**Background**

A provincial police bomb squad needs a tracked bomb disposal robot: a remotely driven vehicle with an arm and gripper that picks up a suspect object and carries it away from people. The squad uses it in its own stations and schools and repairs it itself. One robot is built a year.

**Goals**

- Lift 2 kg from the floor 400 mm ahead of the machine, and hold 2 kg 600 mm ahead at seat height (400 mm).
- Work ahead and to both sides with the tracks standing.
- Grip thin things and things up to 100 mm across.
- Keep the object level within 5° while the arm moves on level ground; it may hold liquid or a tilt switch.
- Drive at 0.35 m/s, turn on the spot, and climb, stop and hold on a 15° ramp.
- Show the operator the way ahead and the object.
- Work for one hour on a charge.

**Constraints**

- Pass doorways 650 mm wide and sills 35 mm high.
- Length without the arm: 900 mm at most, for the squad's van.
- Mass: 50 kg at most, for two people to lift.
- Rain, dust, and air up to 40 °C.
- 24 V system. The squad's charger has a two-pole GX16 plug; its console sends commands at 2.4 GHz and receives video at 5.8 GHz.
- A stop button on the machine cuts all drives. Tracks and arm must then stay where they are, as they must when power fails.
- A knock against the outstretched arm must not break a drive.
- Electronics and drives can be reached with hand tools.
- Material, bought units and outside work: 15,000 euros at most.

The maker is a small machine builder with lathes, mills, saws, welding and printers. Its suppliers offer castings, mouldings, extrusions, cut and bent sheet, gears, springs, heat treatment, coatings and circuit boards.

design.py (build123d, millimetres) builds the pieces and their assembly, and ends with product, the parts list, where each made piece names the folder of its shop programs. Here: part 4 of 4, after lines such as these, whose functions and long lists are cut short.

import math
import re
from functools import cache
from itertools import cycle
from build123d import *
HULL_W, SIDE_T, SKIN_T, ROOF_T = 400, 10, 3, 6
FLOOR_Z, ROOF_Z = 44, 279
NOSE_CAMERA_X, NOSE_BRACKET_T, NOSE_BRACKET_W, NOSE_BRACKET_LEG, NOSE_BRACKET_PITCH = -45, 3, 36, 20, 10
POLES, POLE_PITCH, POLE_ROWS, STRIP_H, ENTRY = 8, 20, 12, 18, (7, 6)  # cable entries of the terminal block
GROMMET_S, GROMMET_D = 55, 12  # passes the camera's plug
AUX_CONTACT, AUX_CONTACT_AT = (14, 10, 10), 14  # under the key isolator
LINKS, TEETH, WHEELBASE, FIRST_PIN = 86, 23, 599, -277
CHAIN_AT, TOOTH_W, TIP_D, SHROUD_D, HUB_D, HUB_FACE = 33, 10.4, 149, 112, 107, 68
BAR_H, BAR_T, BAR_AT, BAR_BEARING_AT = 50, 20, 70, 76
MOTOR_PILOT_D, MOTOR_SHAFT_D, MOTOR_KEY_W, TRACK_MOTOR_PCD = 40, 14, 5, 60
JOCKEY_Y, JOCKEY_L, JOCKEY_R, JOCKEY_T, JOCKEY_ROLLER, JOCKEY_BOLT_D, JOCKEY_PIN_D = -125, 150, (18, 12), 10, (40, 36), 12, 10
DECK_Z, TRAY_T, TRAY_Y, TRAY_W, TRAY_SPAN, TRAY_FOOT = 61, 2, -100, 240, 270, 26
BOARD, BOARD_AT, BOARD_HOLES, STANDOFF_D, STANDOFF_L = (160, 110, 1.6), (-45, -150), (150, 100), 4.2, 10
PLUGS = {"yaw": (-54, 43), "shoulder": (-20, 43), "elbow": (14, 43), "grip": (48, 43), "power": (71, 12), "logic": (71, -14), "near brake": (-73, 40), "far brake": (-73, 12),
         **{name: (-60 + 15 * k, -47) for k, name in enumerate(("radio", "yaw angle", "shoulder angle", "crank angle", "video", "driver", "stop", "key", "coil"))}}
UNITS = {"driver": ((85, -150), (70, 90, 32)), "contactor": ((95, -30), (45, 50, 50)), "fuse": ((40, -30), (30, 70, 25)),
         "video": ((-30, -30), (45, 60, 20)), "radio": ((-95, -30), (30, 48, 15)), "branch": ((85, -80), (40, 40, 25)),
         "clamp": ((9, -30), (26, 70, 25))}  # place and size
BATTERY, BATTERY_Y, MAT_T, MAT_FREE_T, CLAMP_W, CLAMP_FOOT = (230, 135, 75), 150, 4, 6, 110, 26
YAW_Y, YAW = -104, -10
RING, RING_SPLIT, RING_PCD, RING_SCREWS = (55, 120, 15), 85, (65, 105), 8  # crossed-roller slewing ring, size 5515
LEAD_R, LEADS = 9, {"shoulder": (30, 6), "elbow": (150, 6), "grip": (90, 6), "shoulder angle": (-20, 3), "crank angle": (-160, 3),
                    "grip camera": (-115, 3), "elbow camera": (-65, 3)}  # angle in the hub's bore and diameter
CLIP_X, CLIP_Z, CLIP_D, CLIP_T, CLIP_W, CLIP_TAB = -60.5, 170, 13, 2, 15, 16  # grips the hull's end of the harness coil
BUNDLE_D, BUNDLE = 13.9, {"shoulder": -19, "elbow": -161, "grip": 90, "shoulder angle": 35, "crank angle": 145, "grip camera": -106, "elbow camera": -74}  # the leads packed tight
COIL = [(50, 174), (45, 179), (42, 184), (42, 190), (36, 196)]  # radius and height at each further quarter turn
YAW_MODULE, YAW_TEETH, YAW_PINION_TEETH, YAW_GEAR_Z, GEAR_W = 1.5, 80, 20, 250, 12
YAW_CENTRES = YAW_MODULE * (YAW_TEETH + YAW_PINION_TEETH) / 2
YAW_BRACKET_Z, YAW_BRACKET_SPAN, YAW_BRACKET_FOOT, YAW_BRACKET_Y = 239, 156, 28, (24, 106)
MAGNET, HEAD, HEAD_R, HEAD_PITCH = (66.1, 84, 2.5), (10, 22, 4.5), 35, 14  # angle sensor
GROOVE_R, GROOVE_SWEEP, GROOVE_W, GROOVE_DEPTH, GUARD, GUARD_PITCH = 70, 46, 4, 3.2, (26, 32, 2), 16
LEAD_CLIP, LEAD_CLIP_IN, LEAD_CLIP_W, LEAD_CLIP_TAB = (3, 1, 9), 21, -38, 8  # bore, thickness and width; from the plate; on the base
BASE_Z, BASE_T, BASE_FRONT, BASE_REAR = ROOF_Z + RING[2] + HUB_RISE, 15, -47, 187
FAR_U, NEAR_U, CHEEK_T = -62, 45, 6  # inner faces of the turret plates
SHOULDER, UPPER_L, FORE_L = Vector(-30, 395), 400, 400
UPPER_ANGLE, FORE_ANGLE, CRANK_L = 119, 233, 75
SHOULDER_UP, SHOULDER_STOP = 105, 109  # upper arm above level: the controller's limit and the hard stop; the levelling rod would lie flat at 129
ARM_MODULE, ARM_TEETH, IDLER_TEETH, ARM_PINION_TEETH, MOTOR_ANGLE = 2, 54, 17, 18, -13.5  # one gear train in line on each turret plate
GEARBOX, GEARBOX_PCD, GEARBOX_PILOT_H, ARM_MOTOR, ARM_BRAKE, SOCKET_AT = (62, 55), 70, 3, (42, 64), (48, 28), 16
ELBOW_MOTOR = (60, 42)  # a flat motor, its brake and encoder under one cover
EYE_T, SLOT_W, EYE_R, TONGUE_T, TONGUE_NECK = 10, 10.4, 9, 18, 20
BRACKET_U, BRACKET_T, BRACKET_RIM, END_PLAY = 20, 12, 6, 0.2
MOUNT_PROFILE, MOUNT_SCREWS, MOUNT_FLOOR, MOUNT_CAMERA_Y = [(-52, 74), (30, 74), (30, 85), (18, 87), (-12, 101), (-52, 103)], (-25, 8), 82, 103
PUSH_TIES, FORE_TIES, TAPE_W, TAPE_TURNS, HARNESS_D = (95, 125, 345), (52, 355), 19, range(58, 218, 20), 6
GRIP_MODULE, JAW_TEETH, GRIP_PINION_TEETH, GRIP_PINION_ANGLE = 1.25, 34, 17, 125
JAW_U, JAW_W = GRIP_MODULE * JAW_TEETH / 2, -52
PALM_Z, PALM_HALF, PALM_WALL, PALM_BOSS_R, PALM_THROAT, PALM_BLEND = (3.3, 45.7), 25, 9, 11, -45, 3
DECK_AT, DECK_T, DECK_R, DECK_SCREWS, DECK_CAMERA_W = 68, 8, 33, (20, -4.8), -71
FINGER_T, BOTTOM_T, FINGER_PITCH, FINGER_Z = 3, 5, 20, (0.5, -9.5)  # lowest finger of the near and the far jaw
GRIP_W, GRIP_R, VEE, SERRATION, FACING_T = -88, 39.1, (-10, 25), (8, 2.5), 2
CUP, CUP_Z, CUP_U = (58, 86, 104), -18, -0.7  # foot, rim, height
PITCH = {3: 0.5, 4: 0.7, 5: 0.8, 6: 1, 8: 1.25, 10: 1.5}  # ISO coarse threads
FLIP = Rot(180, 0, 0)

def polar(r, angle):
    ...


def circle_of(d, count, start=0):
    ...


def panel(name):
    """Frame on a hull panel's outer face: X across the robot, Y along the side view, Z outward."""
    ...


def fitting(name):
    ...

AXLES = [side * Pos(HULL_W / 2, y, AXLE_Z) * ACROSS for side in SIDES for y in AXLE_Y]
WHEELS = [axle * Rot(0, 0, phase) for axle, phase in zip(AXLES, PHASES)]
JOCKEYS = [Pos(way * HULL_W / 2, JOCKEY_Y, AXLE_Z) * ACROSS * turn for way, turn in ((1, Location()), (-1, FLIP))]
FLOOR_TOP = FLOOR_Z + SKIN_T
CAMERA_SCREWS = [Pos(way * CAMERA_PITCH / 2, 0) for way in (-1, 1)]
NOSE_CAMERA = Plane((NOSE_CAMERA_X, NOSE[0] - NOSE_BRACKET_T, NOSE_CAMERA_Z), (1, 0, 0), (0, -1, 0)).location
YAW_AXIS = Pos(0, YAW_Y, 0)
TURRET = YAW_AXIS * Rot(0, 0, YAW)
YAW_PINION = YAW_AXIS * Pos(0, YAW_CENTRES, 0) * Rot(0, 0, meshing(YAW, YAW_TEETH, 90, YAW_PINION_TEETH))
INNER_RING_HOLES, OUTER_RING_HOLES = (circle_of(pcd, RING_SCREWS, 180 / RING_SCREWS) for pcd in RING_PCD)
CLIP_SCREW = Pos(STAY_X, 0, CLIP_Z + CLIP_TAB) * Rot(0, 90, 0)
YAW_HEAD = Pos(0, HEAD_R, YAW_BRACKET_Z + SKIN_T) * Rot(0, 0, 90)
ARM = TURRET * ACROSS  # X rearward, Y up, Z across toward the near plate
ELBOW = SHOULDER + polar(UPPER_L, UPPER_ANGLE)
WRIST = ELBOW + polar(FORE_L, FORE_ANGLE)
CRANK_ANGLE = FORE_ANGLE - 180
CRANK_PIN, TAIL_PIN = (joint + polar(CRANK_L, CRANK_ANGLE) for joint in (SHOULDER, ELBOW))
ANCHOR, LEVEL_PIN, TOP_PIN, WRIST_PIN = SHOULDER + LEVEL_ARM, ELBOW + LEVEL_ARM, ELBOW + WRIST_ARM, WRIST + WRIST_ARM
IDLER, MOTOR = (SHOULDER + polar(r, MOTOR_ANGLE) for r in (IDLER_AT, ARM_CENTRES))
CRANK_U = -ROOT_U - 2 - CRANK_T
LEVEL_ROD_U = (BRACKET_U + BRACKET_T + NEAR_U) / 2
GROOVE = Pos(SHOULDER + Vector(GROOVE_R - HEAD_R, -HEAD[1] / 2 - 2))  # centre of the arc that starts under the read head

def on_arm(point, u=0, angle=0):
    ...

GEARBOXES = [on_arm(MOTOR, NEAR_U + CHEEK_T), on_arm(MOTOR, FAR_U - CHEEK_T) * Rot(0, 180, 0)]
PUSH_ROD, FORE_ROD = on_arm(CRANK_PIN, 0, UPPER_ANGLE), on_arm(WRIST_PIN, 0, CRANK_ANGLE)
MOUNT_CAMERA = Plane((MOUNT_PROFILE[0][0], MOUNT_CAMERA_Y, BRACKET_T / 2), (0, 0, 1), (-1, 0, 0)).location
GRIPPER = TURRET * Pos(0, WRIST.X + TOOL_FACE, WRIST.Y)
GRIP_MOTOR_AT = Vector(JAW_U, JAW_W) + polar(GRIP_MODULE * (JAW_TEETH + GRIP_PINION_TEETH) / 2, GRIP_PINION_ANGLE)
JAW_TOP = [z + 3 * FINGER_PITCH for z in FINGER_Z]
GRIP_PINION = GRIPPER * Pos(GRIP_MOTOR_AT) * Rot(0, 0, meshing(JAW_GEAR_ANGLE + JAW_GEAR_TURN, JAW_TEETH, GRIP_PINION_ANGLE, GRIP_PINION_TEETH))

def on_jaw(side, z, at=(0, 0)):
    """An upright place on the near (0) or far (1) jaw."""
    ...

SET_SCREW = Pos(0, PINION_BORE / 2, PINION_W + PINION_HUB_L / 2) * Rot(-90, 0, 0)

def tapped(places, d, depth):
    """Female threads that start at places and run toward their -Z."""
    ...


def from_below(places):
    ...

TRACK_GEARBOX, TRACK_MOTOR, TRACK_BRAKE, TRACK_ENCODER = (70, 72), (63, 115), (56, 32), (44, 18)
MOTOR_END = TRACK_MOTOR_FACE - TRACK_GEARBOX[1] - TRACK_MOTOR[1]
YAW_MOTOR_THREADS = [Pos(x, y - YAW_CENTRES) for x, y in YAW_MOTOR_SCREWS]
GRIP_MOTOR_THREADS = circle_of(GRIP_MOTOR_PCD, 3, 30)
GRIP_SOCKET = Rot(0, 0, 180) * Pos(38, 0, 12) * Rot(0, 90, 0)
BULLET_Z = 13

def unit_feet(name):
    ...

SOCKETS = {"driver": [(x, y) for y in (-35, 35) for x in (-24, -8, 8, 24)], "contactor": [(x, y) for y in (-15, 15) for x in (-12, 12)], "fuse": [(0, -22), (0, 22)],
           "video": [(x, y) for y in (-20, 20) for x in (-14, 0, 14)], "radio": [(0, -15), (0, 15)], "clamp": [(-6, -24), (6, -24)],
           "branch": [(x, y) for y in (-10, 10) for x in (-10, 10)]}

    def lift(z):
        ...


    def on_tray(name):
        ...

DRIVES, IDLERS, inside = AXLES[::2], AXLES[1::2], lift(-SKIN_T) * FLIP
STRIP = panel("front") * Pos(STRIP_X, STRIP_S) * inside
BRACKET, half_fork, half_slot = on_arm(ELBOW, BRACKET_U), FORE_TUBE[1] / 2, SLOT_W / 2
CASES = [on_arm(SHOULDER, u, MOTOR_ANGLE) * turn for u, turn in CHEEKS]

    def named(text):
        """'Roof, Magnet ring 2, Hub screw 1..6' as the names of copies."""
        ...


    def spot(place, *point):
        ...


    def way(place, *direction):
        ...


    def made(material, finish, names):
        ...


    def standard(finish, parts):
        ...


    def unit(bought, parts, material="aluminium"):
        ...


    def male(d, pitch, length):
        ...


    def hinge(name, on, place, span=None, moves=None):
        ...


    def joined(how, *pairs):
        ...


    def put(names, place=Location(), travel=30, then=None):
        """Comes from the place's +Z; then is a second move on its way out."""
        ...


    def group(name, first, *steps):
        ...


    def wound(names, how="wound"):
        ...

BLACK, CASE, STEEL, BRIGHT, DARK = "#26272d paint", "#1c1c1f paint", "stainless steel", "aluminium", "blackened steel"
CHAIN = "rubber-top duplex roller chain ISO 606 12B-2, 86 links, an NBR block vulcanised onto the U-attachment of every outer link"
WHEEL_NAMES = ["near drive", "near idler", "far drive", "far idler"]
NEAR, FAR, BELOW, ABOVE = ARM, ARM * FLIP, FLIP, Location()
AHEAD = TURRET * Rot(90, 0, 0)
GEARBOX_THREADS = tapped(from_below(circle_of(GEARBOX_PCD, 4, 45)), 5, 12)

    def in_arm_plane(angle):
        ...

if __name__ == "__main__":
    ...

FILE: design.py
    def axle_steps(k):
        out, into, n, pair, four = AXLES[k], AXLES[k] * FLIP, k + 1, k // 2 + 1, f"{4 * k + 1}..{4 * k + 4}"
        lifted_out = [0, 0, ROOF_Z]
        closing = [put(f"Axle cover {pair}", into, 5, lifted_out)] if k % 2 else [
            group(f"track drive {pair}", f"Track gearbox {pair}, Track motor {pair}, Track brake {pair}, Track encoder {pair}, Track motor shaft {pair}",
                  put(f"Motor adapter {pair}", out, 40), put(f"Adapter screw {4 * pair - 3}..{4 * pair}", out, 45), put(f"Small dowel {2 * pair - 1}..{2 * pair}", out)),
            put(f"@track drive {pair}", into, 36, [0, -math.copysign(60, out.position.Y), ROOF_Z])]
        return [group(f"axle {n}", f"{'Idler' if k % 2 else 'Drive'} axle {pair}",
                      put(f"Axle bearing inner {2 * n - 1}, Axle bearing outer {2 * n - 1}", into, 45), put(f"Axle bearing inner {2 * n}, Axle bearing outer {2 * n}", out, 105)),
                group(f"cartridge {n}", f"Axle housing {n}", put(f"Axle seal {n}", into, 65), put(f"@axle {n}", into, 145)),
                put(f"@cartridge {n}", out, 90), put(f"Housing screw {four}", out), *closing, put(f"Tie screw {four}", out, 80),
                put(f"Wheel key {n}", WHEELS[k] * Rot(0, 90, 0), 10), put(f"Sprocket {n}", out, 80), put(f"Axle spacer {n}", out)]

    def track_steps(side):
        out, both, n = AXLES[2 * side], f"{2 * side + 1}..{2 * side + 2}", side + 1
        return [group(f"jockey {n}", f"Jockey arm {n}", put(f"Jockey pin {n}, Jockey roller {n}", out, 15)),
                put(f"@jockey {n}", out), put(f"Jockey washer {2 * n - 1}", out), put(f"Jockey bolt {n}", out, 45),
                *[put(name, out * FLIP, 25, [0, 0, ROOF_Z]) for name in (f"Jockey washer {2 * n}", f"Jockey nut {n}")],
                wound(f"Track chain {n}, Track pad {side * LINKS // 2 + 1}..{n * LINKS // 2}"),  # laid round both sprockets and closed with a connecting link
                group(f"side bar {n}", f"Side bar {n}", *[put(f"Bar bearing inner {k}, Bar bearing outer {k}", out, 20) for k in (2 * n - 1, 2 * n)], put(f"Circlip {both}", out, 10)),
                put(f"@side bar {n}", out), put(f"End washer {both}", out), put(f"End screw {both}", out)]

    def train_groups(n):
        into = CASES[n - 1]
        return [group(f"idler {n}", f"Idler gear {n}", put(f"Idler bush {n}", into)), group(f"gear case {n}", f"Gear case {n}", put(f"Outboard bush {n}", into * FLIP, 40))]

    def cheek_steps(n, gearmotor, out, into):
        four = f"{4 * n - 3}..{4 * n}"
        return [put(f"Idler pin {n}, Case dowel {n}", into, 40), put(gearmotor, out, 40), put(f"Gearbox screw {four}", into),
                put(f"Arm pinion {n}", into, 40), put(f"@idler {n}", into, 40), put(f"@gear case {n}", into, 40), put(f"Case screw {four}", into, 40),
                put(f"Read head {n + 1}", into), put(f"Read head screw {2 * n + 1}..{2 * n + 2}", into),
                put(f"Lead guard {n}", into), put(f"Guard screw {2 * n - 1}..{2 * n}", into)]

    def gear_group(n, out, into):
        return group(f"arm gear {n}", f"Arm gear {n}", put(f"Shoulder bearing inner {2 * n - 1}, Shoulder bearing outer {2 * n - 1}", into), put(f"Magnet ring {n + 1}", out))

    def jaw_group(j):
        n, spacers = j + 1, lambda level: put(f"Finger spacer {6 * j + 2 * level + 1}..{6 * j + 2 * level + 2}")
        return group(f"jaw {n}", f"Jaw bottom plate {n}", put(f"Jaw wall {n}"), spacers(0), put(f"Finger {2 * j + 1}", travel=50), spacers(1), put(f"Finger {2 * j + 2}"), spacers(2),
                     put(f"Jaw top plate {n}"), put(f"Post screw {2 * j + 1}..{2 * j + 2}", travel=70),
                     put(f"Jaw gear {n}", *[(BELOW, 2, [v * 60 for v in way(TURRET, 0, 1, 0)]), (ABOVE,)][j]), put(f"Jaw gear screw {2 * j + 1}..{2 * j + 2}", *[(ABOVE,), (BELOW, 14, [v * 60 for v in way(TURRET, 0, 1, 0)])][j]),
                     put(f"Gear pin {n}"), put(f"Finger facing {4 * j + 1}..{4 * j + 4}", (FAR, NEAR)[j]))

    # ------------------------------------------------------------ wiring; a socket is a body and a place whose +Z leaves it
    def via(body, place, point, direction):
        return [body, spot(place, *point), way(place, *direction)]

    def cable(d, finish, start, end, *between):
        return {"d": d, "finish": finish, "through": [via(*start, (0, 0, 0), (0, 0, 1)), *between, via(*end, (0, 0, 0), (0, 0, -1))]}

    def arch(start, end, z):
        """Where a cable levels out at height z between two places in the hull."""
        a, b = (Vector(*spot(place, 0, 0, 25)[:2], z) for place in (start, end))
        along = (b - a).normalized()
        return [via("hull", ABOVE, p, along) for p in ([a + along * 35, b - along * 35] if (b - a).length > 110 else [(a + b) / 2])]

    def inboard(d, finish, start, end, z):
        return cable(d, finish, ("hull", start), ("hull", end), *arch(start, end, z))

    def through_hub(name, start, end, *between):
        """Through the clip, round a loose coil that winds and unwinds with the turret, and up through the hub's grommets."""
        angle, d = LEADS[name]
        lane, packed = polar(LEAD_R, angle), polar((BUNDLE_D - d) / 2, BUNDLE[name])
        x, z = CLIP_X + packed.X, CLIP_Z + packed.Y
        ahead = [via("hull", YAW_AXIS, (x, -50, z - 50), (0, -1, 0))] * (spot(start)[1] > YAW_Y - 50)
        coil = [via("hull", YAW_AXIS * Rot(0, 0, -90 * k), (packed.X - r, 0, height + packed.Y), (0, 1, 0.08)) for k, (r, height) in enumerate(COIL, 1)]
        return cable(d, SHEATH, ("hull", start), end, *ahead, via("hull", YAW_AXIS, (x, -75, z - 25), (0, 0, 1)),
                     *[via("hull", YAW_AXIS, (x, y, z), (0, 1, 0)) for y in (-50, 0)], *coil,
                     via("hull", YAW_AXIS, (22 + packed.X, 12, COIL[-1][1] + 14 + packed.Y), (-0.2, -1, 0.7)),
                     *[via("turret", TURRET, (lane.X, lane.Y, height), (0, 0, 1)) for height in (YAW_BRACKET_Z + 6, BASE_Z + BASE_T)], *between)

    def up_the_arm(lane):
        """Behind the shoulder in a loose bow, then along the push rod's far face."""
        return [via("turret", TURRET, (lane - 3, 40, 336), (0, 1, 0.2)), via("turret", TURRET, (lane - 6, 100, 420), (0, 0, 1)),
                *[via("push rod", PUSH_ROD, (x, lane, ROD_FACE), (1, 0, 0)) for x in (PUSH_TIES[0] - 10, PUSH_TIES[-1] + 5)]]

    def down_the_forearm(lane):
        """Over the elbow in a bow long enough for the stretched arm, then along the forearm rod's far face."""
        return [via("bracket", on_arm(ELBOW), (20, 108 - lane, -48), (-1, 0, 0)), via("bracket", on_arm(ELBOW), (-45 + lane, 73 - lane, -27), (-0.55, -0.73, 0.4)),
                *[via("fore rod", FORE_ROD, (x, -lane, ROD_FACE), (-1, 0, 0)) for x in (FORE_TIES[1] + 5, FORE_TIES[0])]]

    def to_arm_motor(k, name, way_u, motor):
        u = (NEAR_U + FAR_U) / 2
        return through_hub(name, plug_of(name), ("turret", GEARBOXES[k] * Pos(0, motor[0] / 2 + 3, GEARBOX[1] + SOCKET_AT) * UPWARD),
                           via("turret", TURRET, (u + 16 * way_u, 45, 334), (0, 1, 0.1)), via("turret", TURRET, (u + 18 * way_u, 135, 388), (0, 0, 1)),
                           via("turret", TURRET, (u + 58 * way_u, 125, 425), (way_u, -0.5, 0)))

    def to_arm_head(name, way_u, plate_u):
        """Through the clip on the base, and up the plate's groove under the guard."""
        clip_u, clip_z, sunk = plate_u - way_u * LEAD_CLIP_IN, BASE_Z + BASE_T + LEAD_CLIP[0] / 2 + LEAD_CLIP[1], plate_u + way_u * GROOVE_DEPTH / 2
        return through_hub(name, plug_of(name), ("turret", on_arm(SHOULDER - Vector(HEAD_R, HEAD[1] / 2), plate_u - 2 * way_u) * Rot(90, 0, 0)),
                           via("turret", TURRET, (5 * way_u, -20, 335), (0, -1, 0)),
                           *[via("turret", TURRET, (clip_u + end * way_u * LEAD_CLIP[2] / 2, LEAD_CLIP_W, clip_z), (way_u, 0, 0)) for end in (-1, 1)],
                           *[via("turret", ARM * GROOVE * Rot(0, 0, GROOVE_SWEEP / 2 + turn), (-GROOVE_R, 0, sunk), (0, 1, 0)) for turn in (13, 0, -14)])

    def plug_of(name, pin=0):
        return Pos(*BOARD_AT, DECK_Z + STANDOFF_L + BOARD[2]) * Pos(*PLUGS[name]) * Pos(0, pin)

    def socket_of(name, k):
        return on_tray(name) * Pos(*SOCKETS[name][k], UNITS[name][1][2] + 6)

    def pole(k, row):
        return STRIP * Pos(POLE_PITCH * (k - (POLES - 1) / 2), row * POLE_ROWS / 2, STRIP_H - ENTRY[1])

    def behind(name, depth, across=0, along=0):
        return fitting(name) * Pos(across, along, -depth) * FLIP

    RED, SHEATH, UPWARD, ROD_FACE = "red rubber", "black rubber", Rot(-90, 0, 0), -(EYE_T + HARNESS_D + 1) / 2
    BATTERY_SOCKETS = [Pos(x, BATTERY_Y + side * (BATTERY[1] / 2 + 8), FLOOR_TOP + MAT_T + BATTERY[2] - 15) * Rot(-90 * side, 0, 0) for x, side in ((20, -1), (60, -1), (60, 1))]

    product = {
        "name": "Tracked bomb disposal robot",
        "yearly": 1,
        "pieces": {
            **made("aluminium 5052-H32", BLACK, "Belly pan, Glacis, Rear lid, Nose bracket"),
            **made("aluminium 5052-H32", BRIGHT, "Tray, Battery clamp, Battery stop, Yaw bracket, Harness stay"),
            **made("aluminium 6061-T6", BLACK, "Side plate, Far side plate, Roof, Axle housing, Side bar, Jockey arm, Yaw hub, Turret base, Turret plate, Far turret plate, Gear case, Crank, "
                   "Arm root, Elbow tongue, Elbow fork, Wrist fork, Arm rod, Level rod, Elbow bracket, Wrist block, Palm, Motor deck, Finger spacer, Jaw spacer"),
            **made("aluminium 5052-H32", "#202024 anodised aluminium", "Lead guard"),
            **made("aluminium 6063-T6", BLACK, "Upper arm tube, Forearm tube"),
            **made("aluminium 7075-T6", "#202024 anodised aluminium", "Arm gear"),
            **made("aluminium 6061-T6", BRIGHT, "Nose rail, Tail rail, Axle cover, Motor adapter, Clutch hub"),
            **made("aluminium 7075-T6", BRIGHT, "Sprocket"),
            **made("aluminium 7075-T6", "dark grey aluminium", "Yaw gear"),
            **made("alloy steel 42CrMo4", "steel", "Drive axle, Idler axle, Shoulder shaft"),
            **made("alloy steel 42CrMo4", DARK, "Yaw pinion, Arm pinion, Idler gear, Grip pinion, Jaw gear"),
            **made("stainless steel 303", STEEL, "Axle spacer, End washer, Thin spacer, Short spacer, Long spacer, Stop post, Clutch post, Near jaw pin, Far jaw pin"),
            **made("stainless steel 420", STEEL, "Elbow sleeve, Big sleeve, Small sleeve, Rod standoff, Level stud, Bracket stud, Crank pin"),
            **made("mild steel S235", BLACK, "Jaw bottom plate, Finger, Jaw top plate"),
            **made("structural steel S355", BLACK, "Yaw flag"),
            **made("mild steel S235", "#6b5650 paint", "Jaw wall"),
            **made("mild steel S235", "zinc steel", "Clutch ring"),
            **made("rubber EPDM", "black rubber", "Hub grommet"),
            **made("rubber NBR", "black rubber", "Finger facing"),
            **made("foam", "dark grey foam", "Battery mat"),
            **made("PA12", "black plastic", "Camera mount"),
            **made("FR4", "green plastic", "Controller board"),
            **standard(DARK, {
                "ISO7380 M3x8": "Nose camera screw, Lead clip screw", "ISO7380 M3x10": "Elbow camera screw", "ISO7380 M3x12": "Grip camera screw",
                "ISO7380 M4x10": "Yaw motor screw, Rail screw", "ISO7380 M4x12": "Panel screw, Nose bracket screw, Jaw gear screw",
                "ISO7380 M4x16": "Roof screw, Strip screw", "ISO4762 M4x65": "Post screw", "ISO7380 M5x10": "Upper arm screw, Forearm screw",
                "ISO7380 M5x16": "Gearbox screw", "ISO7380 M5x35": "Arm gear screw", "ISO7380 M5x40": "Hub screw", "ISO7380 M6x12": "Pin screw, Crank bolt",
                "ISO4762 M3x8": "Board screw, Unit screw", "ISO4762 M3x16": "Mount screw", "ISO4762 M3x20": "Clutch screw", "ISO4762 M4x25": "Yaw gear screw, Case screw",
                "ISO4762 M4x70": "Tie screw, Deck screw", "ISO4762 M5x8": "Yaw bracket screw, Stay screw", "ISO4762 M5x12": "Clip screw", "ISO4762 M5x16": "Ring screw",
                "ISO4762 M5x20": "Housing screw", "ISO4762 M5x35": "Adapter screw", "ISO4762 M5x55": "Tool screw", "ISO4017 M12x45": "Jockey bolt",
                "ISO10642 M3x8": "Read head screw, Guard screw", "ISO10642 M4x12": "Grip motor screw", "ISO10642 M8x16": "Crank pin screw",
                "ISO4026 M4x5": "Set screw", "ISO7089 M12": "Jockey washer", "DIN137 M16": "Wave washer"}),
            **standard(STEEL, {
                "ISO4762 M6x16": "Turret screw, Stop post screw, Arm stop screw", "ISO4762 M6x25": "Flag screw", "ISO7380 M6x25": "Level bolt", "ISO7380 M6x30": "Fork bolt, Anchor bolt",
                "ISO7380 M6x50": "Top bolt", "ISO7380 M8x20": "End screw", "ISO7380 M8x35": "Wrist bolt", "ISO7380 M8x60": "Elbow bolt",
                "ISO10511 M4": "Floor nut, Strip nut", "ISO7040 M5": "Clip nut", "ISO7040 M6": "Rod nut", "ISO7040 M8": "Main nut", "ISO7040 M12": "Jockey nut",
                "ISO4035 M16x1": "Socket nut", "ISO4035 M6x0.75": "Antenna nut", "ISO7089 M8": "Main washer", "ISO7089 M10": "Jaw washer",
                "ISO2338 4x16": "Small dowel", "ISO2338 5x10": "Bracket dowel", "ISO2338 5x16": "Ring pin, Base dowel, Case dowel, Arm gear dowel", "ISO2338 12x35": "Idler pin",
                "STANDOFF M3x10": "Standoff", "STUD M4x12": "Floor stud",
                "BEARING 6005": "Axle bearing inner, Axle bearing outer",  # all bearings are sealed, 2RS
                "BEARING 6003": "Bar bearing inner, Bar bearing outer", "BEARING 6203": "Shoulder bearing inner, Shoulder bearing outer"}),
            **unit("wide washer DIN 9021 6.4 x 18 x 1.6", dict.fromkeys(("Rod washer", "Pin washer", "Crank washer"), (2.8, STEEL)), "stainless steel"),
            **unit("wide washer DIN 9021 3.2 x 9 x 0.8", {"Clutch washer": (0.35, STEEL)}, "stainless steel"),

            **unit("22 disc springs DIN 2093 C 10 x 5.2 x 0.25, eleven nested pairs in series, 8.8 free, 117 N at a length of 6.2", {"Disc stack": (2.5, DARK)}, "spring steel"),
            **unit("dry friction lining 74.5 x 94 x 1.5", {"Clutch lining": (7, "#6b5a45 plastic")}, "phenolic laminate"),
            **unit("slotted spring pin ISO 8752 4 x 14", {"Gear pin": (0.9, DARK)}, "spring steel"),
            **unit("parallel key DIN 6885 A 6 x 6 x 22", {"Wheel key": (6, "steel")}, "steel"),
            "Circlip": {"bought": "internal circlip DIN 472 35 x 1.5", "grams": 3, "finish": "zinc steel", "material": "spring steel", "flexible": True},
            **unit("radial shaft seal DIN 3760 A 25 x 37 x 7 NBR", {"Axle seal": (7, "black rubber")}, "rubber NBR"),
            **unit(CHAIN, {"Track chain": (3700, "#3a3a3e steel")}, "steel"), **unit(CHAIN, {"Track pad": (12, "black rubber")}, "rubber NBR"),
            **unit("stud roller 40 x 36 of polyamide, sealed, on an M10 stud", {"Jockey roller": (50, "black plastic")}, "PA6"),
            **unit("stud roller 40 x 36 of polyamide, sealed, on an M10 stud", {"Jockey pin": (38, "zinc steel", male(JOCKEY_PIN_D, PITCH[JOCKEY_PIN_D], JOCKEY_T - 1))}, "steel"),
            **unit("PTFE-lined flanged bush ISO 3547 15 x 17 x 9", {"Elbow bush": (4.5, "bronze")}, "bronze"),
            **unit("PTFE-lined wrapped bush ISO 3547 12 x 14 x 10", {"Main bush": (3, "bronze")}, "bronze"),
            **unit("PTFE-lined wrapped bush ISO 3547 12 x 14 x 12", {"Bracket bush": (4, "bronze")}, "bronze"),
            **unit("PTFE-lined wrapped bush ISO 3547 10 x 12 x 10", {"Rod bush": (2.5, "bronze")}, "bronze"),
            **unit("PTFE-lined wrapped bush ISO 3547 10 x 12 x 8", {"Level bush": (2, "bronze")}, "bronze"),
            **unit("PTFE-lined flanged bush ISO 3547 10 x 12 x 12", {"Jaw bush": (4, "bronze")}, "bronze"),
            **unit("PTFE-lined wrapped bush ISO 3547 10 x 12 x 8", {"Pinion bush": (2, "bronze")}, "bronze"),
            **unit("PTFE-lined wrapped bush ISO 3547 12 x 14 x 20", {"Idler bush": (6, "bronze")}, "bronze"),
            **unit("PTFE-lined flanged bush ISO 3547 14 x 16 x 8", {"Outboard bush": (4, "bronze")}, "bronze"),
            **unit("crossed-roller slewing ring 55 x 120 x 15, sealed", {
                "Slewing ring outer": (620, DARK, tapped(from_below(OUTER_RING_HOLES), 5, RING[2])),
                "Slewing ring inner": (360, DARK, tapped([lift(RING[2]) * s for s in INNER_RING_HOLES], 5, RING[2]))}, "steel"),
            **unit("DC motor 24 V 200 W 3000 rpm with 50:1 planetary gearbox, spring-applied brake 0.6 Nm 9 W and encoder", {
                "Track gearbox": (1150, "steel", tapped(circle_of(TRACK_MOTOR_PCD, 4, 45), 5, 12)), "Track motor": (1400, CASE),
                "Track brake": (360, CASE), "Track encoder": (60, "black plastic"), "Track motor shaft": (90, "steel")}, "steel"),
            **unit("DC motor 24 V 60 W 3800 rpm with 540:1 planetary gearbox, spring-applied brake and encoder", {
                "Shoulder gearbox": (950, CASE, GEARBOX_THREADS), "Shoulder motor": (480, CASE), "Shoulder brake": (190, CASE), "Shoulder motor shaft": (80, "steel")}, "steel"),
            **unit("flat DC motor 24 V 45 W 3800 rpm with 540:1 planetary gearbox, spring-applied brake and encoder", {
                "Elbow gearbox": (950, CASE, GEARBOX_THREADS), "Elbow motor": (520, CASE), "Elbow motor shaft": (80, "steel")}, "steel"),
            **unit("DC motor 24 V 30 W with self-locking worm gearbox, 16 rpm, 7 Nm", {
                "Yaw gearmotor": (420, "zinc steel", tapped(YAW_MOTOR_THREADS, 4, 9)), "Yaw motor shaft": (20, "steel")}, "steel"),
            **unit("flat servo gearmotor 24 V 30 W with size 14 flat strain wave gearbox 100:1, 7.7 Nm mean, 19 Nm peak, spring-applied brake and absolute angle sensor", {
                "Grip gearmotor": (380, CASE, tapped(from_below(GRIP_MOTOR_THREADS), 4, 5.5)), "Grip brake": (110, BRIGHT), "Grip motor shaft": (45, "steel")}),
            **unit("magnetic encoder ring 66 x 84 x 2.5", {"Magnet ring": (30, "dark grey plastic")}, "steel"),
            **unit("absolute magnetic read head 5 V, PWM output", {"Read head": (4, "black plastic")}, "plastic"),
            **unit("waterproof video camera 12 V 1 W", {"Camera": (35, "black plastic", tapped(from_below(CAMERA_SCREWS), 3, 7))}, "plastic"),
            **unit("bullet video camera 12 V 1 W", {"Grip camera": (12, CASE, tapped([FLIP], 3, 6))}),
            **unit("Li-ion battery 25.9 V 20 Ah with protection board (BMS 60 A), fused 5 A charging port and thermistor", {"Battery": (3100, "#2d5fa8 plastic")}, "plastic"),
            **{piece: {"bought": bought, "grams": grams, "finish": finish, "material": "plastic", "threads": tapped(from_below(unit_feet(name)), 3, 8)} for name, piece, bought, grams, finish in (
                ("driver", "Track driver", "dual DC motor driver 24 V 2 x 25 A with encoder inputs", 190, "#b3352b paint"),
                ("contactor", "Contactor", "DC contactor 80 A, coil 24 V 3 W", 210, "black plastic"),
                ("fuse", "Main fuse", "MIDI fuse 50 A 32 V in holder", 45, "black plastic"),
                ("branch", "Branch fuses", "blade fuses 15 A and 3 A 32 V in a two-way holder", 40, "black plastic"),
                ("clamp", "Shunt regulator", "shunt regulator 33 V with braking resistor, 600 W for 1 s", 70, "#8b9097 paint"),
                ("video", "Video transmitter", "video transmitter 5.8 GHz 12 V 4 W with three-camera switch", 60, "#8b9097 paint"),
                ("radio", "Radio receiver", "radio receiver 2.4 GHz 5 V with fail-safe", 18, "black plastic"))},
            **unit("enclosed touch-proof terminal strip, 8 poles 60 A, bridged in pairs", {"Terminal strip": (130, "grey plastic")}, "plastic"),
            **unit("emergency stop button 22 mm, latching, 1 NC 24 V 3 A", {"Stop button": (30, "red plastic", male(22, 1.5, 14)), "Stop contact": (20, "black plastic")}, "plastic"),
            **unit("battery isolator switch with key, 100 A, with an auxiliary contact 24 V 2 A that opens first", {"Key isolator": (90, "black plastic", male(22, 1.5, -14)), "Isolator key": (6, "red plastic")}, "plastic"),  # a bayonet in the switch holds the key
            **unit("panel nut M22 x 1.5", {"Switch nut": (3, "black plastic", [{**male(22, 1.5, -5)[0], "male": False}])}, "plastic"),
            **unit("charging socket GX16, 2 poles 7 A", {"Charge socket": (14, "chrome", male(16, 1, 13))}, "zinc"),
            **unit("flexible whip antenna 130 long with bulkhead jack", {"Antenna": (16, "black plastic", male(6, 0.75, 9))}, "plastic"),
            **unit("split cable grommet for a 12 mm hole", {"Grommet": (1, "black rubber")}, "rubber"),
            **unit("self-adhesive EPDM sponge strip 6 x 4", {"Roof seal": (1.6, "black foam")}, "foam"),
            **unit("self-adhesive EPDM sponge strip 3 x 3", {"Side seal": (2.7, "black foam"), "Rail seal": (0.6, "black foam")}, "foam"),
            **unit("soft silicone thermal pad 50 x 20 x 9, 5 W/mK, insulating", {"Gap pad": (28, "grey rubber")}, "silicone"),
            **unit("one-way drain valve of EPDM for a 6 mm hole", {"Drain valve": (0.2, "black rubber")}, "rubber EPDM"),
            **unit("rubber-lined P-clip DIN 3016 13 x 15", {"Harness clip": (10, "black rubber")}, "steel"),
            **unit("nylon P-clip for a 3 mm cable", {"Lead clip": (0.4, "black plastic")}, "PA6"),
            **unit("cable tie 3.6 mm", {"Cable tie": (0.5, "black plastic"), "Mount tie": (0.5, "black plastic")}, "PA6"),
            **unit("harness tape 19 mm, wound in a band", {"Tape band": (1, "black plastic")}, "PVC"),
            "Cup": {"bought": "paper cup 12 oz with lid", "grams": 14, "finish": "#202023 paint", "material": "card", "prop": True},
        },
        "bodies": {
            "hull": named("Belly pan"),
            **{name: named(f"Sprocket {k + 1}, Wheel key {k + 1}, Axle spacer {k + 1}, Bar bearing inner {k + 1}, End washer {k + 1}, End screw {k + 1}, "
                           f"Axle bearing inner {2 * k + 1}..{2 * k + 2}, " + (f"Idler axle {k // 2 + 1}" if k % 2 else f"Drive axle {k // 2 + 1}, Track motor shaft {k // 2 + 1}"))
               for k, name in enumerate(WHEEL_NAMES)},
            **{f"{side} bar": named(f"Side bar {n}, Bar bearing outer {2 * n - 1}..{2 * n}, Circlip {2 * n - 1}..{2 * n}") for n, side in enumerate(("near", "far"), 1)},
            "near jockey": named("Jockey roller 1"), "far jockey": named("Jockey roller 2"),
            "turret": named("Slewing ring inner, Yaw hub, Hub grommet 1..2, Turret base, Base dowel 1..4, Hub screw 1..8, Clutch hub, Yaw gear, Clutch lining 1..2, Clutch ring, "
                            "Clutch post 1..6, Disc stack 1..6, Clutch washer 1..6, Clutch screw 1..6, Yaw gear screw 1..6, Magnet ring 1, Read head 2..3, Read head screw 3..6, "
                            "Lead guard 1..2, Guard screw 1..4, Lead clip 1..2, Lead clip screw 1..2, "
                            "Turret plate, Far turret plate, Turret screw 1..4, Yaw flag, Flag screw 1..2, Shoulder gearbox, Shoulder motor, Shoulder brake, Elbow gearbox, Elbow motor, "
                            "Gearbox screw 1..8, Idler pin 1..2, Gear case 1..2, Outboard bush 1..2, Case dowel 1..2, Case screw 1..8, Arm stop screw, Shoulder shaft, "
                            "Short spacer 1..2, Thin spacer 1..2, Long spacer, Wave washer, Shoulder bearing inner 1..4, End washer 5, End screw 5, "
                            "Level stud 1, Anchor bolt, Rod washer 1..2, Rod nut 3"),
            "yaw pinion": named("Yaw motor shaft, Yaw pinion, Set screw 1"),
            "shoulder pinion": named("Shoulder motor shaft, Arm pinion 1"), "shoulder idler": named("Idler gear 1, Idler bush 1"),
            "elbow pinion": named("Elbow motor shaft, Arm pinion 2"), "elbow idler": named("Idler gear 2, Idler bush 2"),
            "upper arm": named("Arm root, Upper arm tube, Elbow tongue, Upper arm screw 1..6, Arm gear 1, Arm gear screw 1..4, Arm gear dowel 1..2, "
                               "Shoulder bearing outer 1..2, Magnet ring 2, Elbow bush 1..2"),
            "crank": named("Crank, Arm gear 2, Arm gear screw 5..8, Arm gear dowel 3..4, Shoulder bearing outer 3..4, Magnet ring 3, Crank pin, Crank pin screw, Crank bolt, Crank washer"),
            "push rod": named("Arm rod 1, Rod bush 1..2, Cable tie 1..3"),
            "forearm": named("Elbow fork, Forearm tube, Wrist fork, Forearm screw 1..4, Elbow sleeve, Big sleeve, Bracket stud, Elbow bolt, Wrist bolt, Main washer 1..2, "
                             "Main nut 1..2, Small sleeve 1, Fork bolt 1, Rod nut 1"),
            "bracket": named("Elbow bracket, Bracket bush, Level stud 2, Level bolt, Rod washer 3..5, Rod standoff, Top bolt, Rod nut 4, Camera mount, "
                             "Mount screw 1..2, Mount tie, Camera 2, Elbow camera screw 1..2"),
            "level rod": named("Level rod, Level bush 1..2"),
            "fore rod": named("Arm rod 2, Rod bush 3..4, Cable tie 4..5, Tape band 1..8"),
            "head": named("Wrist block, Main bush, Small sleeve 2, Fork bolt 2, Rod nut 2, Palm, Tool screw 1..2, Jaw bush 1..4, Pinion bush, Small dowel 5..6, Motor deck, Deck screw 1..2, "
                          "Grip gearmotor, Grip brake, Grip motor screw 1..3, Grip camera, Grip camera screw"),
            **{name: named(f"Jaw bottom plate {n}, Finger {2 * n - 1}..{2 * n}, Jaw top plate {n}, Jaw wall {n}, Finger spacer {6 * n - 5}..{6 * n}, Post screw {2 * n - 1}..{2 * n}, "
                           f"Jaw gear {n}, Jaw gear screw {2 * n - 1}..{2 * n}, Gear pin {n}, Pin washer {n}, Pin screw {n}, Finger facing {4 * n - 3}..{4 * n}, {more}")
               for name, n, more in (("near jaw", 1, "Near jaw pin"), ("far jaw", 2, "Far jaw pin, Jaw spacer, Jaw washer"))},
            "grip pinion": named("Grip motor shaft, Grip pinion, Set screw 2"),
            "cup": named("Cup"),
        },
        # Every screw in a tapped hole is set with medium thread locker, which the joins leave out
        "joins": [
            *joined("press", ("Axle seal 1..4", "Axle housing 1..4"), ("Standoff 1..4", "Tray"), ("Elbow bush 1..2", "Elbow tongue"), ("Main bush", "Wrist block"),
                    ("Bracket bush", "Elbow bracket"), ("Rod bush 1..2", "Arm rod 1"), ("Rod bush 3..4", "Arm rod 2"), ("Level bush 1..2", "Level rod"),
                    ("Jaw bush 1..4, Pinion bush, Small dowel 5..6", "Palm"), ("Arm gear dowel 1..2", "Arm root"), ("Arm gear dowel 3..4", "Crank"),
                    ("Small dowel 1..2", "Motor adapter 1"), ("Small dowel 3..4", "Motor adapter 2"), ("Gear pin 1..2", "Jaw gear 1..2"),
                    ("Floor stud 1..12", "Belly pan"), ("Hub grommet 1..2", "Yaw hub"), ("Ring pin 1..3, Bracket dowel 1..2", "Roof"), ("Base dowel 1..4", "Turret base"),
                    ("Idler pin 1..2, Case dowel 1..2", "Turret plate, Far turret plate"), ("Idler bush 1..2", "Idler gear 1..2"), ("Outboard bush 1..2", "Gear case 1..2")),
            *joined("glue", ("Magnet ring 1..3", "Clutch hub, Arm gear 1..2"), ("Battery mat", "Belly pan"), ("Roof seal 1..2", "Roof"),
                    ("Side seal 1..2", "Side plate, Far side plate"), ("Rail seal 1..2", "Nose rail, Tail rail"), ("Nose rail, Tail rail", "Belly pan"),
                    ("Arm root, Elbow tongue", "Upper arm tube"), ("Elbow fork, Wrist fork", "Forearm tube"),
                    ("Finger facing 1..4", "Jaw bottom plate 1, Finger 1..2, Jaw top plate 1"), ("Finger facing 5..8", "Jaw bottom plate 2, Finger 3..4, Jaw top plate 2")),
            # The chain comes with its blocks: its maker bonds them to the blasted and primed shoes while they are vulcanised in the press
            *joined("glue", (f"Track pad 1..{LINKS // 2}", "Track chain 1"), (f"Track pad {LINKS // 2 + 1}..{LINKS}", "Track chain 2")),
            *joined("snap", ("Circlip 1..2", "Side bar 1"), ("Circlip 3..4", "Side bar 2")),
            *joined("tie", ("Cable tie 1..3", "Arm rod 1"), ("Cable tie 4..5, Tape band 1..8", "Arm rod 2"), ("Mount tie", "Elbow bracket")),
        ],
        "joints": [
            *[hinge(name, "hull", axle * (FLIP if k > 1 else Location())) for k, (name, axle) in enumerate(zip(WHEEL_NAMES, AXLES))],
            *[hinge(f"{side} bar", f"{side} drive", axle * lift(BAR_BEARING_AT)) for side, axle in zip(("near", "far"), DRIVES)],
            *[hinge(f"{side} jockey", "hull", j * Pos(JOCKEY_L, 0, CHAIN_AT)) for side, j in zip(("near", "far"), JOCKEYS)],
            hinge("yaw", "hull", TURRET * lift(ROOF_Z), [-170 - YAW, 170 - YAW], "turret"),
            hinge("yaw pinion", "hull", YAW_PINION * lift(YAW_GEAR_Z)),
            # The controller also keeps the forearm between 31 degrees above level and 92 below, clear of the wrist parallelogram's flat
            # position, and the arm clear of the hull; "after" stands for that coupled limit
            hinge("shoulder", "turret", on_arm(SHOULDER), [180 - above_level - UPPER_ANGLE for above_level in (SHOULDER_UP, 0)], "upper arm") | {"after": {"elbow": -22}},
            hinge("elbow", "upper arm", on_arm(ELBOW), [UPPER_ANGLE + 180 - inner - FORE_ANGLE for inner in (150, 35)], "forearm"),
            hinge("crank", "turret", on_arm(SHOULDER, CRANK_U)),
            *[hinge(f"{name} {gear}", "turret", on_arm(centre, u)) for name, u in (("shoulder", NEAR_U), ("elbow", FAR_U)) for gear, centre in (("idler", IDLER), ("pinion", MOTOR))],
            hinge("push rod", "crank", on_arm(CRANK_PIN)),
            hinge("level rod", "turret", on_arm(ANCHOR, LEVEL_ROD_U)),
            hinge("bracket", "forearm", on_arm(ELBOW, BRACKET_U + BRACKET_T / 2)),
            hinge("fore rod", "bracket", on_arm(TOP_PIN)),
            hinge("wrist", "forearm", on_arm(WRIST), moves="head"),
            hinge("grip", "head", on_jaw(0, PALM_Z[1]), [-18, 15], "near jaw"),
            hinge("far jaw", "head", on_jaw(1, PALM_Z[1])),
            hinge("grip pinion", "head", GRIP_PINION * lift(DECK_AT)),
            {"name": "cup", "type": "slide", "on": "head", "moves": "cup", "at": spot(GRIPPER, CUP_U, JAW_W + GRIP_W, 0), "axis": [0, 0, 1], "range": [0, 100], "loose": True},
        ],
        "loops": [{"between": bodies, "at": spot(place), "axis": way(place)} for bodies, place in (
            *[([f"{side} bar", f"{side} idler"], axle * lift(BAR_BEARING_AT)) for side, axle in zip(("near", "far"), IDLERS)],
            (["push rod", "forearm"], on_arm(TAIL_PIN)), (["level rod", "bracket"], on_arm(LEVEL_PIN, LEVEL_ROD_U)), (["fore rod", "head"], on_arm(WRIST_PIN)))],
        "couples": [
            {"follows": "near idler", "drive": "near drive", "between": named("Sprocket 2, Sprocket 1"), "belt": "Track chain-1"},
            {"follows": "far idler", "drive": "far drive", "between": named("Sprocket 4, Sprocket 3"), "belt": "Track chain-2"},
            {"follows": "yaw pinion", "drive": "yaw", "ratio": -YAW_TEETH / YAW_PINION_TEETH, "between": named("Yaw pinion, Yaw gear")},
            *[couple for n, name, joint in ((1, "shoulder", "shoulder"), (2, "elbow", "crank")) for couple in (
                {"follows": f"{name} idler", "drive": joint, "ratio": -ARM_TEETH / IDLER_TEETH, "between": named(f"Idler gear {n}, Arm gear {n}")},
                {"follows": f"{name} pinion", "drive": f"{name} idler", "ratio": -IDLER_TEETH / ARM_PINION_TEETH, "between": named(f"Arm pinion {n}, Idler gear {n}")})],
            {"follows": "far jaw", "drive": "grip", "ratio": -1, "between": named("Jaw gear 2, Jaw gear 1")},
            {"follows": "grip pinion", "drive": "grip", "ratio": -JAW_TEETH / GRIP_PINION_TEETH, "between": named("Grip pinion, Jaw gear 1")},
        ],
        # Each peak is what its driver's current limit gives. Tracks: 0.64 Nm x 50 x 0.88 at 10.5 A, limit 21 A. Yaw: 7 Nm x 4 x 0.95 at 1.7 A, limit 1.2 A, below its clutch.
        # Shoulder and elbow: 0.05 Nm/A x 540 x 0.6 x 54/18 x 0.96 above the idle current, limits 2.7 and 1.8 A.
        # Grip: 0.084 Nm/A x 100 x 0.7 x 2 x 0.95 at 1.25 A, limit 2.1 A, which keeps the gear under its mean and peak torque; between strokes the brake holds the jaws.
        "drives": [
            *[{"joint": name, "by": named(f"Track gearbox {n}, Track motor shaft {n}"), "rated": 28, "peak": 56, "speed": 360, "brake": True} for n, name in enumerate(WHEEL_NAMES[::2], 1)],
            {"joint": "yaw", "by": named("Yaw gearmotor, Yaw motor shaft"), "rated": 19, "peak": 19, "speed": 24},
            {"joint": "shoulder", "by": named("Shoulder gearbox, Shoulder motor shaft"), "rated": 84, "peak": 110, "speed": 14, "brake": True},
            {"joint": "elbow", "by": named("Elbow gearbox, Elbow motor shaft"), "rated": 60, "peak": 70, "speed": 14, "brake": True, "with": "shoulder"},
            {"joint": "grip", "by": named("Grip gearmotor, Grip motor shaft"), "rated": 14, "peak": 24, "speed": 10, "brake": True},
        ],
        "tools": [{"on": "Palm-1", "at": spot(GRIPPER, 0, JAW_W + GRIP_W, (FINGER_Z[1] + JAW_TOP[0]) / 2), "payload_kg": 2}],
        # Rails. Battery 25.9 V 20 Ah, 60 A: through the 50 A fuse and the key isolator to the contactor; charged at 5 A from the rear socket.
        #   Motor rail 25.9 V, 51 A peak, behind the contactor: on 10 mm2 through the terminal strip (a dead pair of poles parts plus from minus) to the track driver (2 x 21 A peak),
        #     and on 2.5 mm2 through the 15 A branch fuse to the board's power plug (9.4 A peak, 1.6 A of it for the five brakes).
        #     The shunt regulator on the driver's terminals holds it under 33 V when the motors feed it with the contactor open.
        #   Logic rail 25.9 V 1.5 A, from before the contactor through the 3 A branch fuse to the board's logic plug; from it 12 V 1 A (video, cameras),
        #     5 V 1 A (controller, radio) and a second, short-circuit-proof 5 V 1 A (angle sensors, arm encoders).
        # Track motors and encoders: the track driver, a power and a signal cable each; it takes its orders from the board's driver plug. Track brakes: the two brake plugs.
        # Yaw, shoulder, elbow and grip motors: one DRV8871 each on the plug of that name. The shoulder and elbow cables also carry brake and encoder,
        #   the grip cable brake and angle sensor; a shunt in the grip motor's lead tells the controller the force, which the operator sets.
        # Angle sensors: the three angle plugs. Cameras: the video transmitter's three inputs, which also feed them; it hangs on the video plug. Receiver: the radio plug.
        # Stop button (stop plug) and the key isolator's auxiliary contact (key plug): in series they feed the contactor's coil (coil plug), and hold on the MOSFET
        #   through which that coil and all brakes return. So every brake falls in when the button is pressed or the key is turned, even if the motors keep the rail up;
        #   the controller reads the loop and shuts the bridges off. If the fuse or the BMS opens downhill, the motors lift the rail, and at 31.7 V a trip on the board
        #   turns the same MOSFET off: the brakes fall in, and the open contactor leaves the logic rail dead.
        "cables": [
            inboard(6, RED, BATTERY_SOCKETS[0], socket_of("fuse", 1), 140),
            inboard(6, RED, socket_of("fuse", 0), behind("key", 45, -11), 165),
            inboard(6, RED, behind("key", 45, 11), socket_of("contactor", 3), 180),
            inboard(6, RED, socket_of("contactor", 1), pole(7, 1), 185),
            inboard(6, SHEATH, BATTERY_SOCKETS[1], pole(3, 1), 148),
            inboard(6, RED, pole(7, -1), socket_of("driver", 1), 162),
            inboard(6, SHEATH, pole(3, -1), socket_of("driver", 0), 155),
            inboard(3.5, RED, socket_of("driver", 1), socket_of("clamp", 1), 138),
            inboard(3.5, SHEATH, socket_of("driver", 0), socket_of("clamp", 0), 132),
            inboard(3.5, RED, socket_of("contactor", 1), socket_of("branch", 2), 136),
            inboard(3.5, RED, socket_of("branch", 0), plug_of("power", -2.5), 128),
            inboard(3.5, SHEATH, pole(2, 1), plug_of("power", 2.5), 142),
            inboard(2.5, RED, socket_of("contactor", 3), socket_of("branch", 3), 146),
            inboard(2.5, RED, socket_of("branch", 1), plug_of("logic", -2), 140),
            inboard(2.5, SHEATH, pole(2, -1), plug_of("logic", 2), 150),
            inboard(2.5, RED, plug_of("coil", 1), socket_of("contactor", 0), 140),
            inboard(2.5, SHEATH, plug_of("coil", -1), socket_of("contactor", 2), 150),
            inboard(4, SHEATH, plug_of("stop"), behind("stop", 45), 146),
            inboard(4, SHEATH, plug_of("key"), behind("key", SKIN_T + 30 + AUX_CONTACT[2], along=AUX_CONTACT_AT), 156),
            inboard(5, SHEATH, behind("charge", 20), BATTERY_SOCKETS[2], 150),
            inboard(4, SHEATH, plug_of("driver"), socket_of("driver", 4), 128),
            *[inboard(7, SHEATH, socket_of("driver", k), axle * Pos(0, TRACK_MOTOR[0] / 2 + 8, MOTOR_END + 18) * UPWARD, 175) for k, axle in zip((7, 2), DRIVES)],
            *[inboard(4, SHEATH, socket_of("driver", k), axle * Pos(0, TRACK_ENCODER[0] / 2 + 5, MOTOR_END - TRACK_BRAKE[1] - TRACK_ENCODER[1] / 2) * UPWARD, 148) for k, axle in zip((6, 3), DRIVES)],
            *[inboard(3.5, SHEATH, plug_of(f"{side} brake"), axle * Pos(0, TRACK_BRAKE[0] / 2 + 5, MOTOR_END - TRACK_BRAKE[1] / 2) * UPWARD, 152) for side, axle in zip(("near", "far"), DRIVES)],
            cable(4, SHEATH, ("hull", plug_of("yaw")), ("hull", YAW_AXIS * Pos(10, YAW_CENTRES + 90, YAW_BRACKET_Z - 19) * UPWARD),
                  via("hull", ABOVE, (-85, -60, 170), (0.4, 1, 0)), via("hull", ABOVE, (5, 70, 170), (0.2, 1, 0)), via("hull", ABOVE, (10, 92, 196), (0, 0, 1))),
            inboard(3, SHEATH, plug_of("radio"), socket_of("radio", 0), 120),
            inboard(3, SHEATH, plug_of("video"), socket_of("video", 3), 125),
            inboard(2.5, SHEATH, socket_of("radio", 1), behind("radio", 14), 165),
            inboard(2.5, SHEATH, socket_of("video", 4), behind("video", 14), 170),
            cable(3, SHEATH, ("hull", plug_of("yaw angle")), ("hull", YAW_AXIS * YAW_HEAD * Pos(0, HEAD[1] / 2, 2) * UPWARD),
                  via("hull", YAW_AXIS, (-80, -70, 190), (0.3, 0.5, 1)), via("hull", YAW_AXIS, (-46, -8, 228), (0.2, 1, 0.5)), via("hull", YAW_AXIS, (-32, 28, 244.5), (0.6, 0.8, 0))),
            cable(3, SHEATH, ("hull", socket_of("video", 0)), ("hull", NOSE_CAMERA * FLIP), via("hull", ABOVE, (NOSE_CAMERA_X + 12, -130, 135), (0, -1, 0)),
                  via("hull", panel("glacis"), (NOSE_CAMERA_X, GROMMET_S, -25), (0, 0, 1)), via("hull", panel("glacis"), (NOSE_CAMERA_X, GROMMET_S, 2), (0, 0, 1)),
                  via("hull", panel("glacis"), (NOSE_CAMERA_X, GROMMET_S - 16, 16), (0, -1, 0))),
            to_arm_motor(0, "shoulder", 1, ARM_MOTOR), to_arm_motor(1, "elbow", -1, ELBOW_MOTOR), to_arm_head("shoulder angle", 1, NEAR_U), to_arm_head("crank angle", -1, FAR_U),
            through_hub("grip", plug_of("grip"), ("head", GRIPPER * Pos(GRIP_MOTOR_AT) * lift(DECK_AT + DECK_T) * GRIP_SOCKET), *up_the_arm(0), *down_the_forearm(0),
                        via("head", GRIPPER, (-62, -2, DECK_AT + DECK_T + 12), (0, -1, 0))),
            through_hub("grip camera", socket_of("video", 1), ("head", GRIPPER * Pos(-7, DECK_CAMERA_W + 3, DECK_AT + DECK_T + BULLET_Z) * Rot(0, -90, 0)), *up_the_arm(4.5), *down_the_forearm(4.5),
                        via("head", GRIPPER, (-60, -24, DECK_AT + DECK_T + 18), (0, -1, 0))),
            through_hub("elbow camera", socket_of("video", 2), ("bracket", BRACKET * MOUNT_CAMERA * FLIP), *up_the_arm(-4.5),
                        *[via("bracket", on_arm(ELBOW), point, direction) for point, direction in (
                            ((100, 49, -8), (1, 0.4, 0)), ((146, 90, 10), (0, 1, 0.2)), ((90, 110, 22), (-1, -0.1, 0.1)), ((-5, MOUNT_CAMERA_Y, BRACKET_U + BRACKET_T / 2), (-1, 0, 0)))]),
        ],
        "order": [
            {"put": named("Belly pan")}, put("Floor stud 1..12", BELOW), put("Drain valve 1..4", BELOW),
            group("near side", "Side plate", wound("Side seal 1")), group("far side", "Far side plate", wound("Side seal 2")),
            put("@near side", travel=ROOF_Z), put("@far side", travel=ROOF_Z),
            put("Panel screw 1..4", panel("front")), put("Panel screw 5..14", BELOW), put("Panel screw 15..18", panel("rear")),
            *[step for k in (0, 2, 1, 3) for step in axle_steps(k)],
            *track_steps(0), *track_steps(1),

            group("tray", "Tray", put("Standoff 1..4", BELOW, 12), put("Track driver, Contactor, Main fuse, Video transmitter, Radio receiver, Branch fuses, Shunt regulator"), put("Unit screw 1..14", BELOW),
                  put("Gap pad"), put("Controller board"), put("Board screw 1..4")),
            put("@tray", travel=ROOF_Z), put("Battery mat", travel=ROOF_Z), put("Battery", travel=ROOF_Z), put("Battery clamp", travel=ROOF_Z),
            put("Battery stop 1..2", travel=ROOF_Z), put("Floor nut 1..12", travel=ROOF_Z),
            put("Terminal strip", STRIP, 12, [0, 0, 200]), put("Strip screw 1..2", panel("front")), put("Strip nut 1..2", STRIP, 15, [0, 0, 200]),
            put("Charge socket", panel("rear"), 50), put("Socket nut", panel("rear") * FLIP, 30, [0, 0, 120]),
            put("Nose rail", travel=100), put("Rail screw 1..3", panel("front")), put("Rail seal 1", panel("glacis")),
            put("Tail rail", travel=100), put("Rail screw 4..6", panel("rear")), put("Rail seal 2", panel("lid")),

            group("yaw gear", "Clutch hub", put("Magnet ring 1", BELOW), put("Clutch lining 1"), put("Yaw gear"), put("Clutch lining 2"), put("Clutch ring"),
                  put("Clutch post 1..6"), put("Disc stack 1..6"), put("Clutch washer 1..6"), put("Clutch screw 1..6")),
            group("stay", "Harness stay", put("Harness clip", CLIP_SCREW), put("Clip screw", CLIP_SCREW), put("Clip nut", CLIP_SCREW * FLIP, 50)),
            group("yaw drive", "Yaw bracket", put("Yaw gearmotor, Yaw motor shaft", BELOW, 40), put("Yaw motor screw 1..4", travel=45), put("Yaw pinion", travel=40),
                  put("Set screw 1", YAW_PINION * SET_SCREW, 12, [0, 0, 30]), put("Read head 1", travel=40), put("Read head screw 1..2", travel=45)),
            group("base", "Turret base", put("Base dowel 1..2", NEAR), put("Base dowel 3..4", FAR)),
            group("roof", "Roof", put("Ring pin 1..3"), put("Bracket dowel 1..2", BELOW), put("Slewing ring outer, Slewing ring inner"), put("Ring screw 1..8", BELOW),
                  put("Stop post"), put("Stop post screw"), put("Yaw hub", travel=50), put("@base"), put("Hub screw 1..8", travel=45), put("Hub grommet 1"), put("Hub grommet 2"),
                  put("Lead clip 1..2"), put("Lead clip screw 1..2"),
                  put("@yaw gear", BELOW), put("Yaw gear screw 1..6", BELOW), put("@yaw drive", BELOW, 40), put("Yaw bracket screw 1..4", BELOW, 80),
                  put("@stay", BELOW, 80), put("Stay screw 1..2", BELOW, 120), put("Roof seal 1", Rot(90, 0, 0), 10), put("Roof seal 2", UPWARD, 10)),
            put("@roof", travel=130), put("Roof screw 1..8"),

            *train_groups(2),
            group("far cheek", "Far turret plate", *cheek_steps(2, "Elbow gearbox, Elbow motor, Elbow motor shaft", FAR, NEAR), put("Shoulder shaft", NEAR), put("End washer 5", FAR), put("End screw 5", FAR)),
            put("@far cheek", FAR, 140), put("Yaw flag", FAR), put("Turret screw 4, Flag screw 1..2", FAR), put("Short spacer 1", NEAR, 140),
            gear_group(2, FAR, NEAR),
            group("crank", "Crank", put("Crank pin", NEAR), put("Crank pin screw", FAR), put("Shoulder bearing inner 4, Shoulder bearing outer 4", FAR), put("Arm gear dowel 3..4", FAR), put("Thin spacer 1", FAR),
                  put("@arm gear 2", FAR), put("Arm gear screw 5..8", FAR, 45)),
            put("@crank", NEAR, 130), put("Short spacer 2", NEAR, 95),
            group("push rod", "Arm rod 1", put("Rod bush 1..2", NEAR), put("Small sleeve 1", NEAR)),
            put("@push rod", NEAR, 100), put("Crank washer", NEAR, 70), put("Crank bolt", NEAR, 100),
            gear_group(1, NEAR, FAR),
            group("upper arm", "Arm root", put("Shoulder bearing inner 2, Shoulder bearing outer 2", NEAR), put("Arm gear dowel 1..2", NEAR), put("Long spacer", NEAR),
                  put("@arm gear 1", NEAR), put("Arm gear screw 1..4", NEAR, 45), put("Upper arm tube", in_arm_plane(UPPER_ANGLE), 60), put("Elbow tongue", in_arm_plane(UPPER_ANGLE), 50),
                  *[put(f"Upper arm screw {k}, Upper arm screw {k + 2}, Upper arm screw {k + 4}", in_arm_plane(UPPER_ANGLE + turn)) for k, turn in ((1, -90), (2, 90))],
                  put("Elbow bush 1", NEAR), put("Elbow bush 2", FAR), put("Elbow sleeve", NEAR)),
            put("@upper arm", NEAR, 90), put("Thin spacer 2", NEAR, 40), put("Wave washer", NEAR),
            group("forearm", "Forearm tube", put("Elbow fork", in_arm_plane(CRANK_ANGLE), 50), put("Wrist fork", in_arm_plane(FORE_ANGLE), 50),
                  *[put(f"Forearm screw {k}, Forearm screw {k + 2}", in_arm_plane(FORE_ANGLE + turn)) for k, turn in ((1, -90), (2, 90))]),
            put("@forearm", in_arm_plane(FORE_ANGLE - 90), 50), put("Fork bolt 1", NEAR, 40), put("Rod nut 1", FAR),
            group("elbow camera", "Camera mount", put("Camera 2", BRACKET * MOUNT_CAMERA), put("Elbow camera screw 1..2", BRACKET * MOUNT_CAMERA * FLIP, 100)),
            group("bracket", "Elbow bracket", put("Bracket bush", NEAR), put("Bracket stud", FAR), put("@elbow camera"), put("Mount screw 1..2", travel=45)),
            put("@bracket", NEAR, 40), put("Main washer 1", NEAR), put("Elbow bolt", NEAR, 65), put("Main nut 1", FAR),
            group("wrist block", "Wrist block", put("Main bush", NEAR), put("Big sleeve", NEAR)),
            put("@wrist block", AHEAD, 40), put("Main washer 2", NEAR), put("Wrist bolt", NEAR, 40), put("Main nut 2", FAR),
            group("fore rod", "Arm rod 2", put("Rod bush 3..4", NEAR), put("Rod standoff", NEAR), put("Small sleeve 2", NEAR)),
            put("@fore rod", in_arm_plane(175), 60), put("Fork bolt 2", NEAR, 40), put("Rod nut 2", FAR),
            put("Rod washer 4", NEAR), put("Top bolt", NEAR, 55), put("Rod washer 5", FAR), put("Rod nut 4", FAR),
            group("level rod", "Level rod", put("Level bush 1..2", NEAR), put("Level stud 1", NEAR), put("Level stud 2", FAR)),
            *train_groups(1),
            group("near cheek", "Turret plate", *cheek_steps(1, "Shoulder gearbox, Shoulder motor, Shoulder brake, Shoulder motor shaft", NEAR, FAR), put("Arm stop screw", FAR),
                  put("Rod washer 1", NEAR), put("Anchor bolt", NEAR, 40), put("@level rod", FAR, 45), put("Rod washer 2", FAR), put("Rod nut 3", FAR)),
            put("@near cheek", NEAR, 60), put("Turret screw 1..3", NEAR), put("Rod washer 3", NEAR), put("Level bolt", NEAR),

            jaw_group(0), jaw_group(1),
            group("grip drive", "Grip gearmotor, Grip brake, Grip motor shaft", put("Grip pinion", BELOW, 35), put("Set screw 2", GRIP_PINION * SET_SCREW, 40)),
            group("deck", "Motor deck", put("Grip camera"), put("Grip camera screw", BELOW), put("@grip drive", travel=55), put("Grip motor screw 1..3", BELOW, 40)),
            group("gripper", "Palm", put("Jaw bush 1, Jaw bush 3", BELOW), put("Jaw bush 2, Jaw bush 4, Pinion bush, Small dowel 5..6", travel=40), put("@jaw 1", NEAR, 80), put("@jaw 2", FAR, 80),
                  put("Jaw spacer, Jaw washer", TURRET * UPWARD, 25, [v * 60 for v in way(FAR)]), put("Near jaw pin, Far jaw pin", travel=85), put("Pin washer 1..2", BELOW), put("Pin screw 1..2", BELOW),
                  put("@deck", travel=45), put("Deck screw 1..2", BELOW, 80)),
            put("@gripper", AHEAD), put("Tool screw 1..2", AHEAD, 200),
            wound("Cable tie 1..5, Mount tie", "tied"), wound("Tape band 1..8"),
            put("Glacis", ABOVE, 6, [0, 20, 40]), put("Panel screw 19..24, Rail screw 7..10", panel("glacis")), wound("Grommet", "opened"),
            group("nose camera", "Nose bracket", put("Camera 1", NOSE_CAMERA), put("Nose camera screw 1..2", NOSE_CAMERA * FLIP)),
            put("@nose camera", NOSE_CAMERA), put("Nose bracket screw 1..2", panel("front")),
            group("lid", "Rear lid", put("Stop button, Antenna 1..2", panel("lid"), 50), put("Switch nut 1, Key isolator, Antenna nut 1..2", panel("lid") * FLIP),
                  put("Stop contact", panel("lid") * FLIP), put("Switch nut 2", panel("lid")), put("Isolator key", panel("lid"))),
            put("@lid", panel("lid") * UPWARD, 45, [0, 0, 120]), put("Panel screw 25..30, Rail screw 11..14", panel("lid")), put("Cup", travel=100),
        ],
        "show": [
            {"move": {"near drive": 120, "far drive": 120}, "seconds": 1},
            {"move": {"shoulder": 61, "elbow": -44}, "seconds": 1.3},
            {"move": {"grip": 14}, "seconds": 0.5},
            {"move": {"grip": 0}, "seconds": 0.5},
            {"move": {"shoulder": -15, "elbow": -25}, "seconds": 1.4},
            {"move": {"yaw": 80}, "seconds": 1},
            {"move": {"yaw": 0, "shoulder": 0, "elbow": 0, "near drive": 0, "far drive": 0}, "seconds": 1.3},
        ],
        "carries": [{"on": named("Jaw bottom plate 1..2"), "newtons": 20}],
        "spec": {"grams": 50000, "volts": 24},
    }
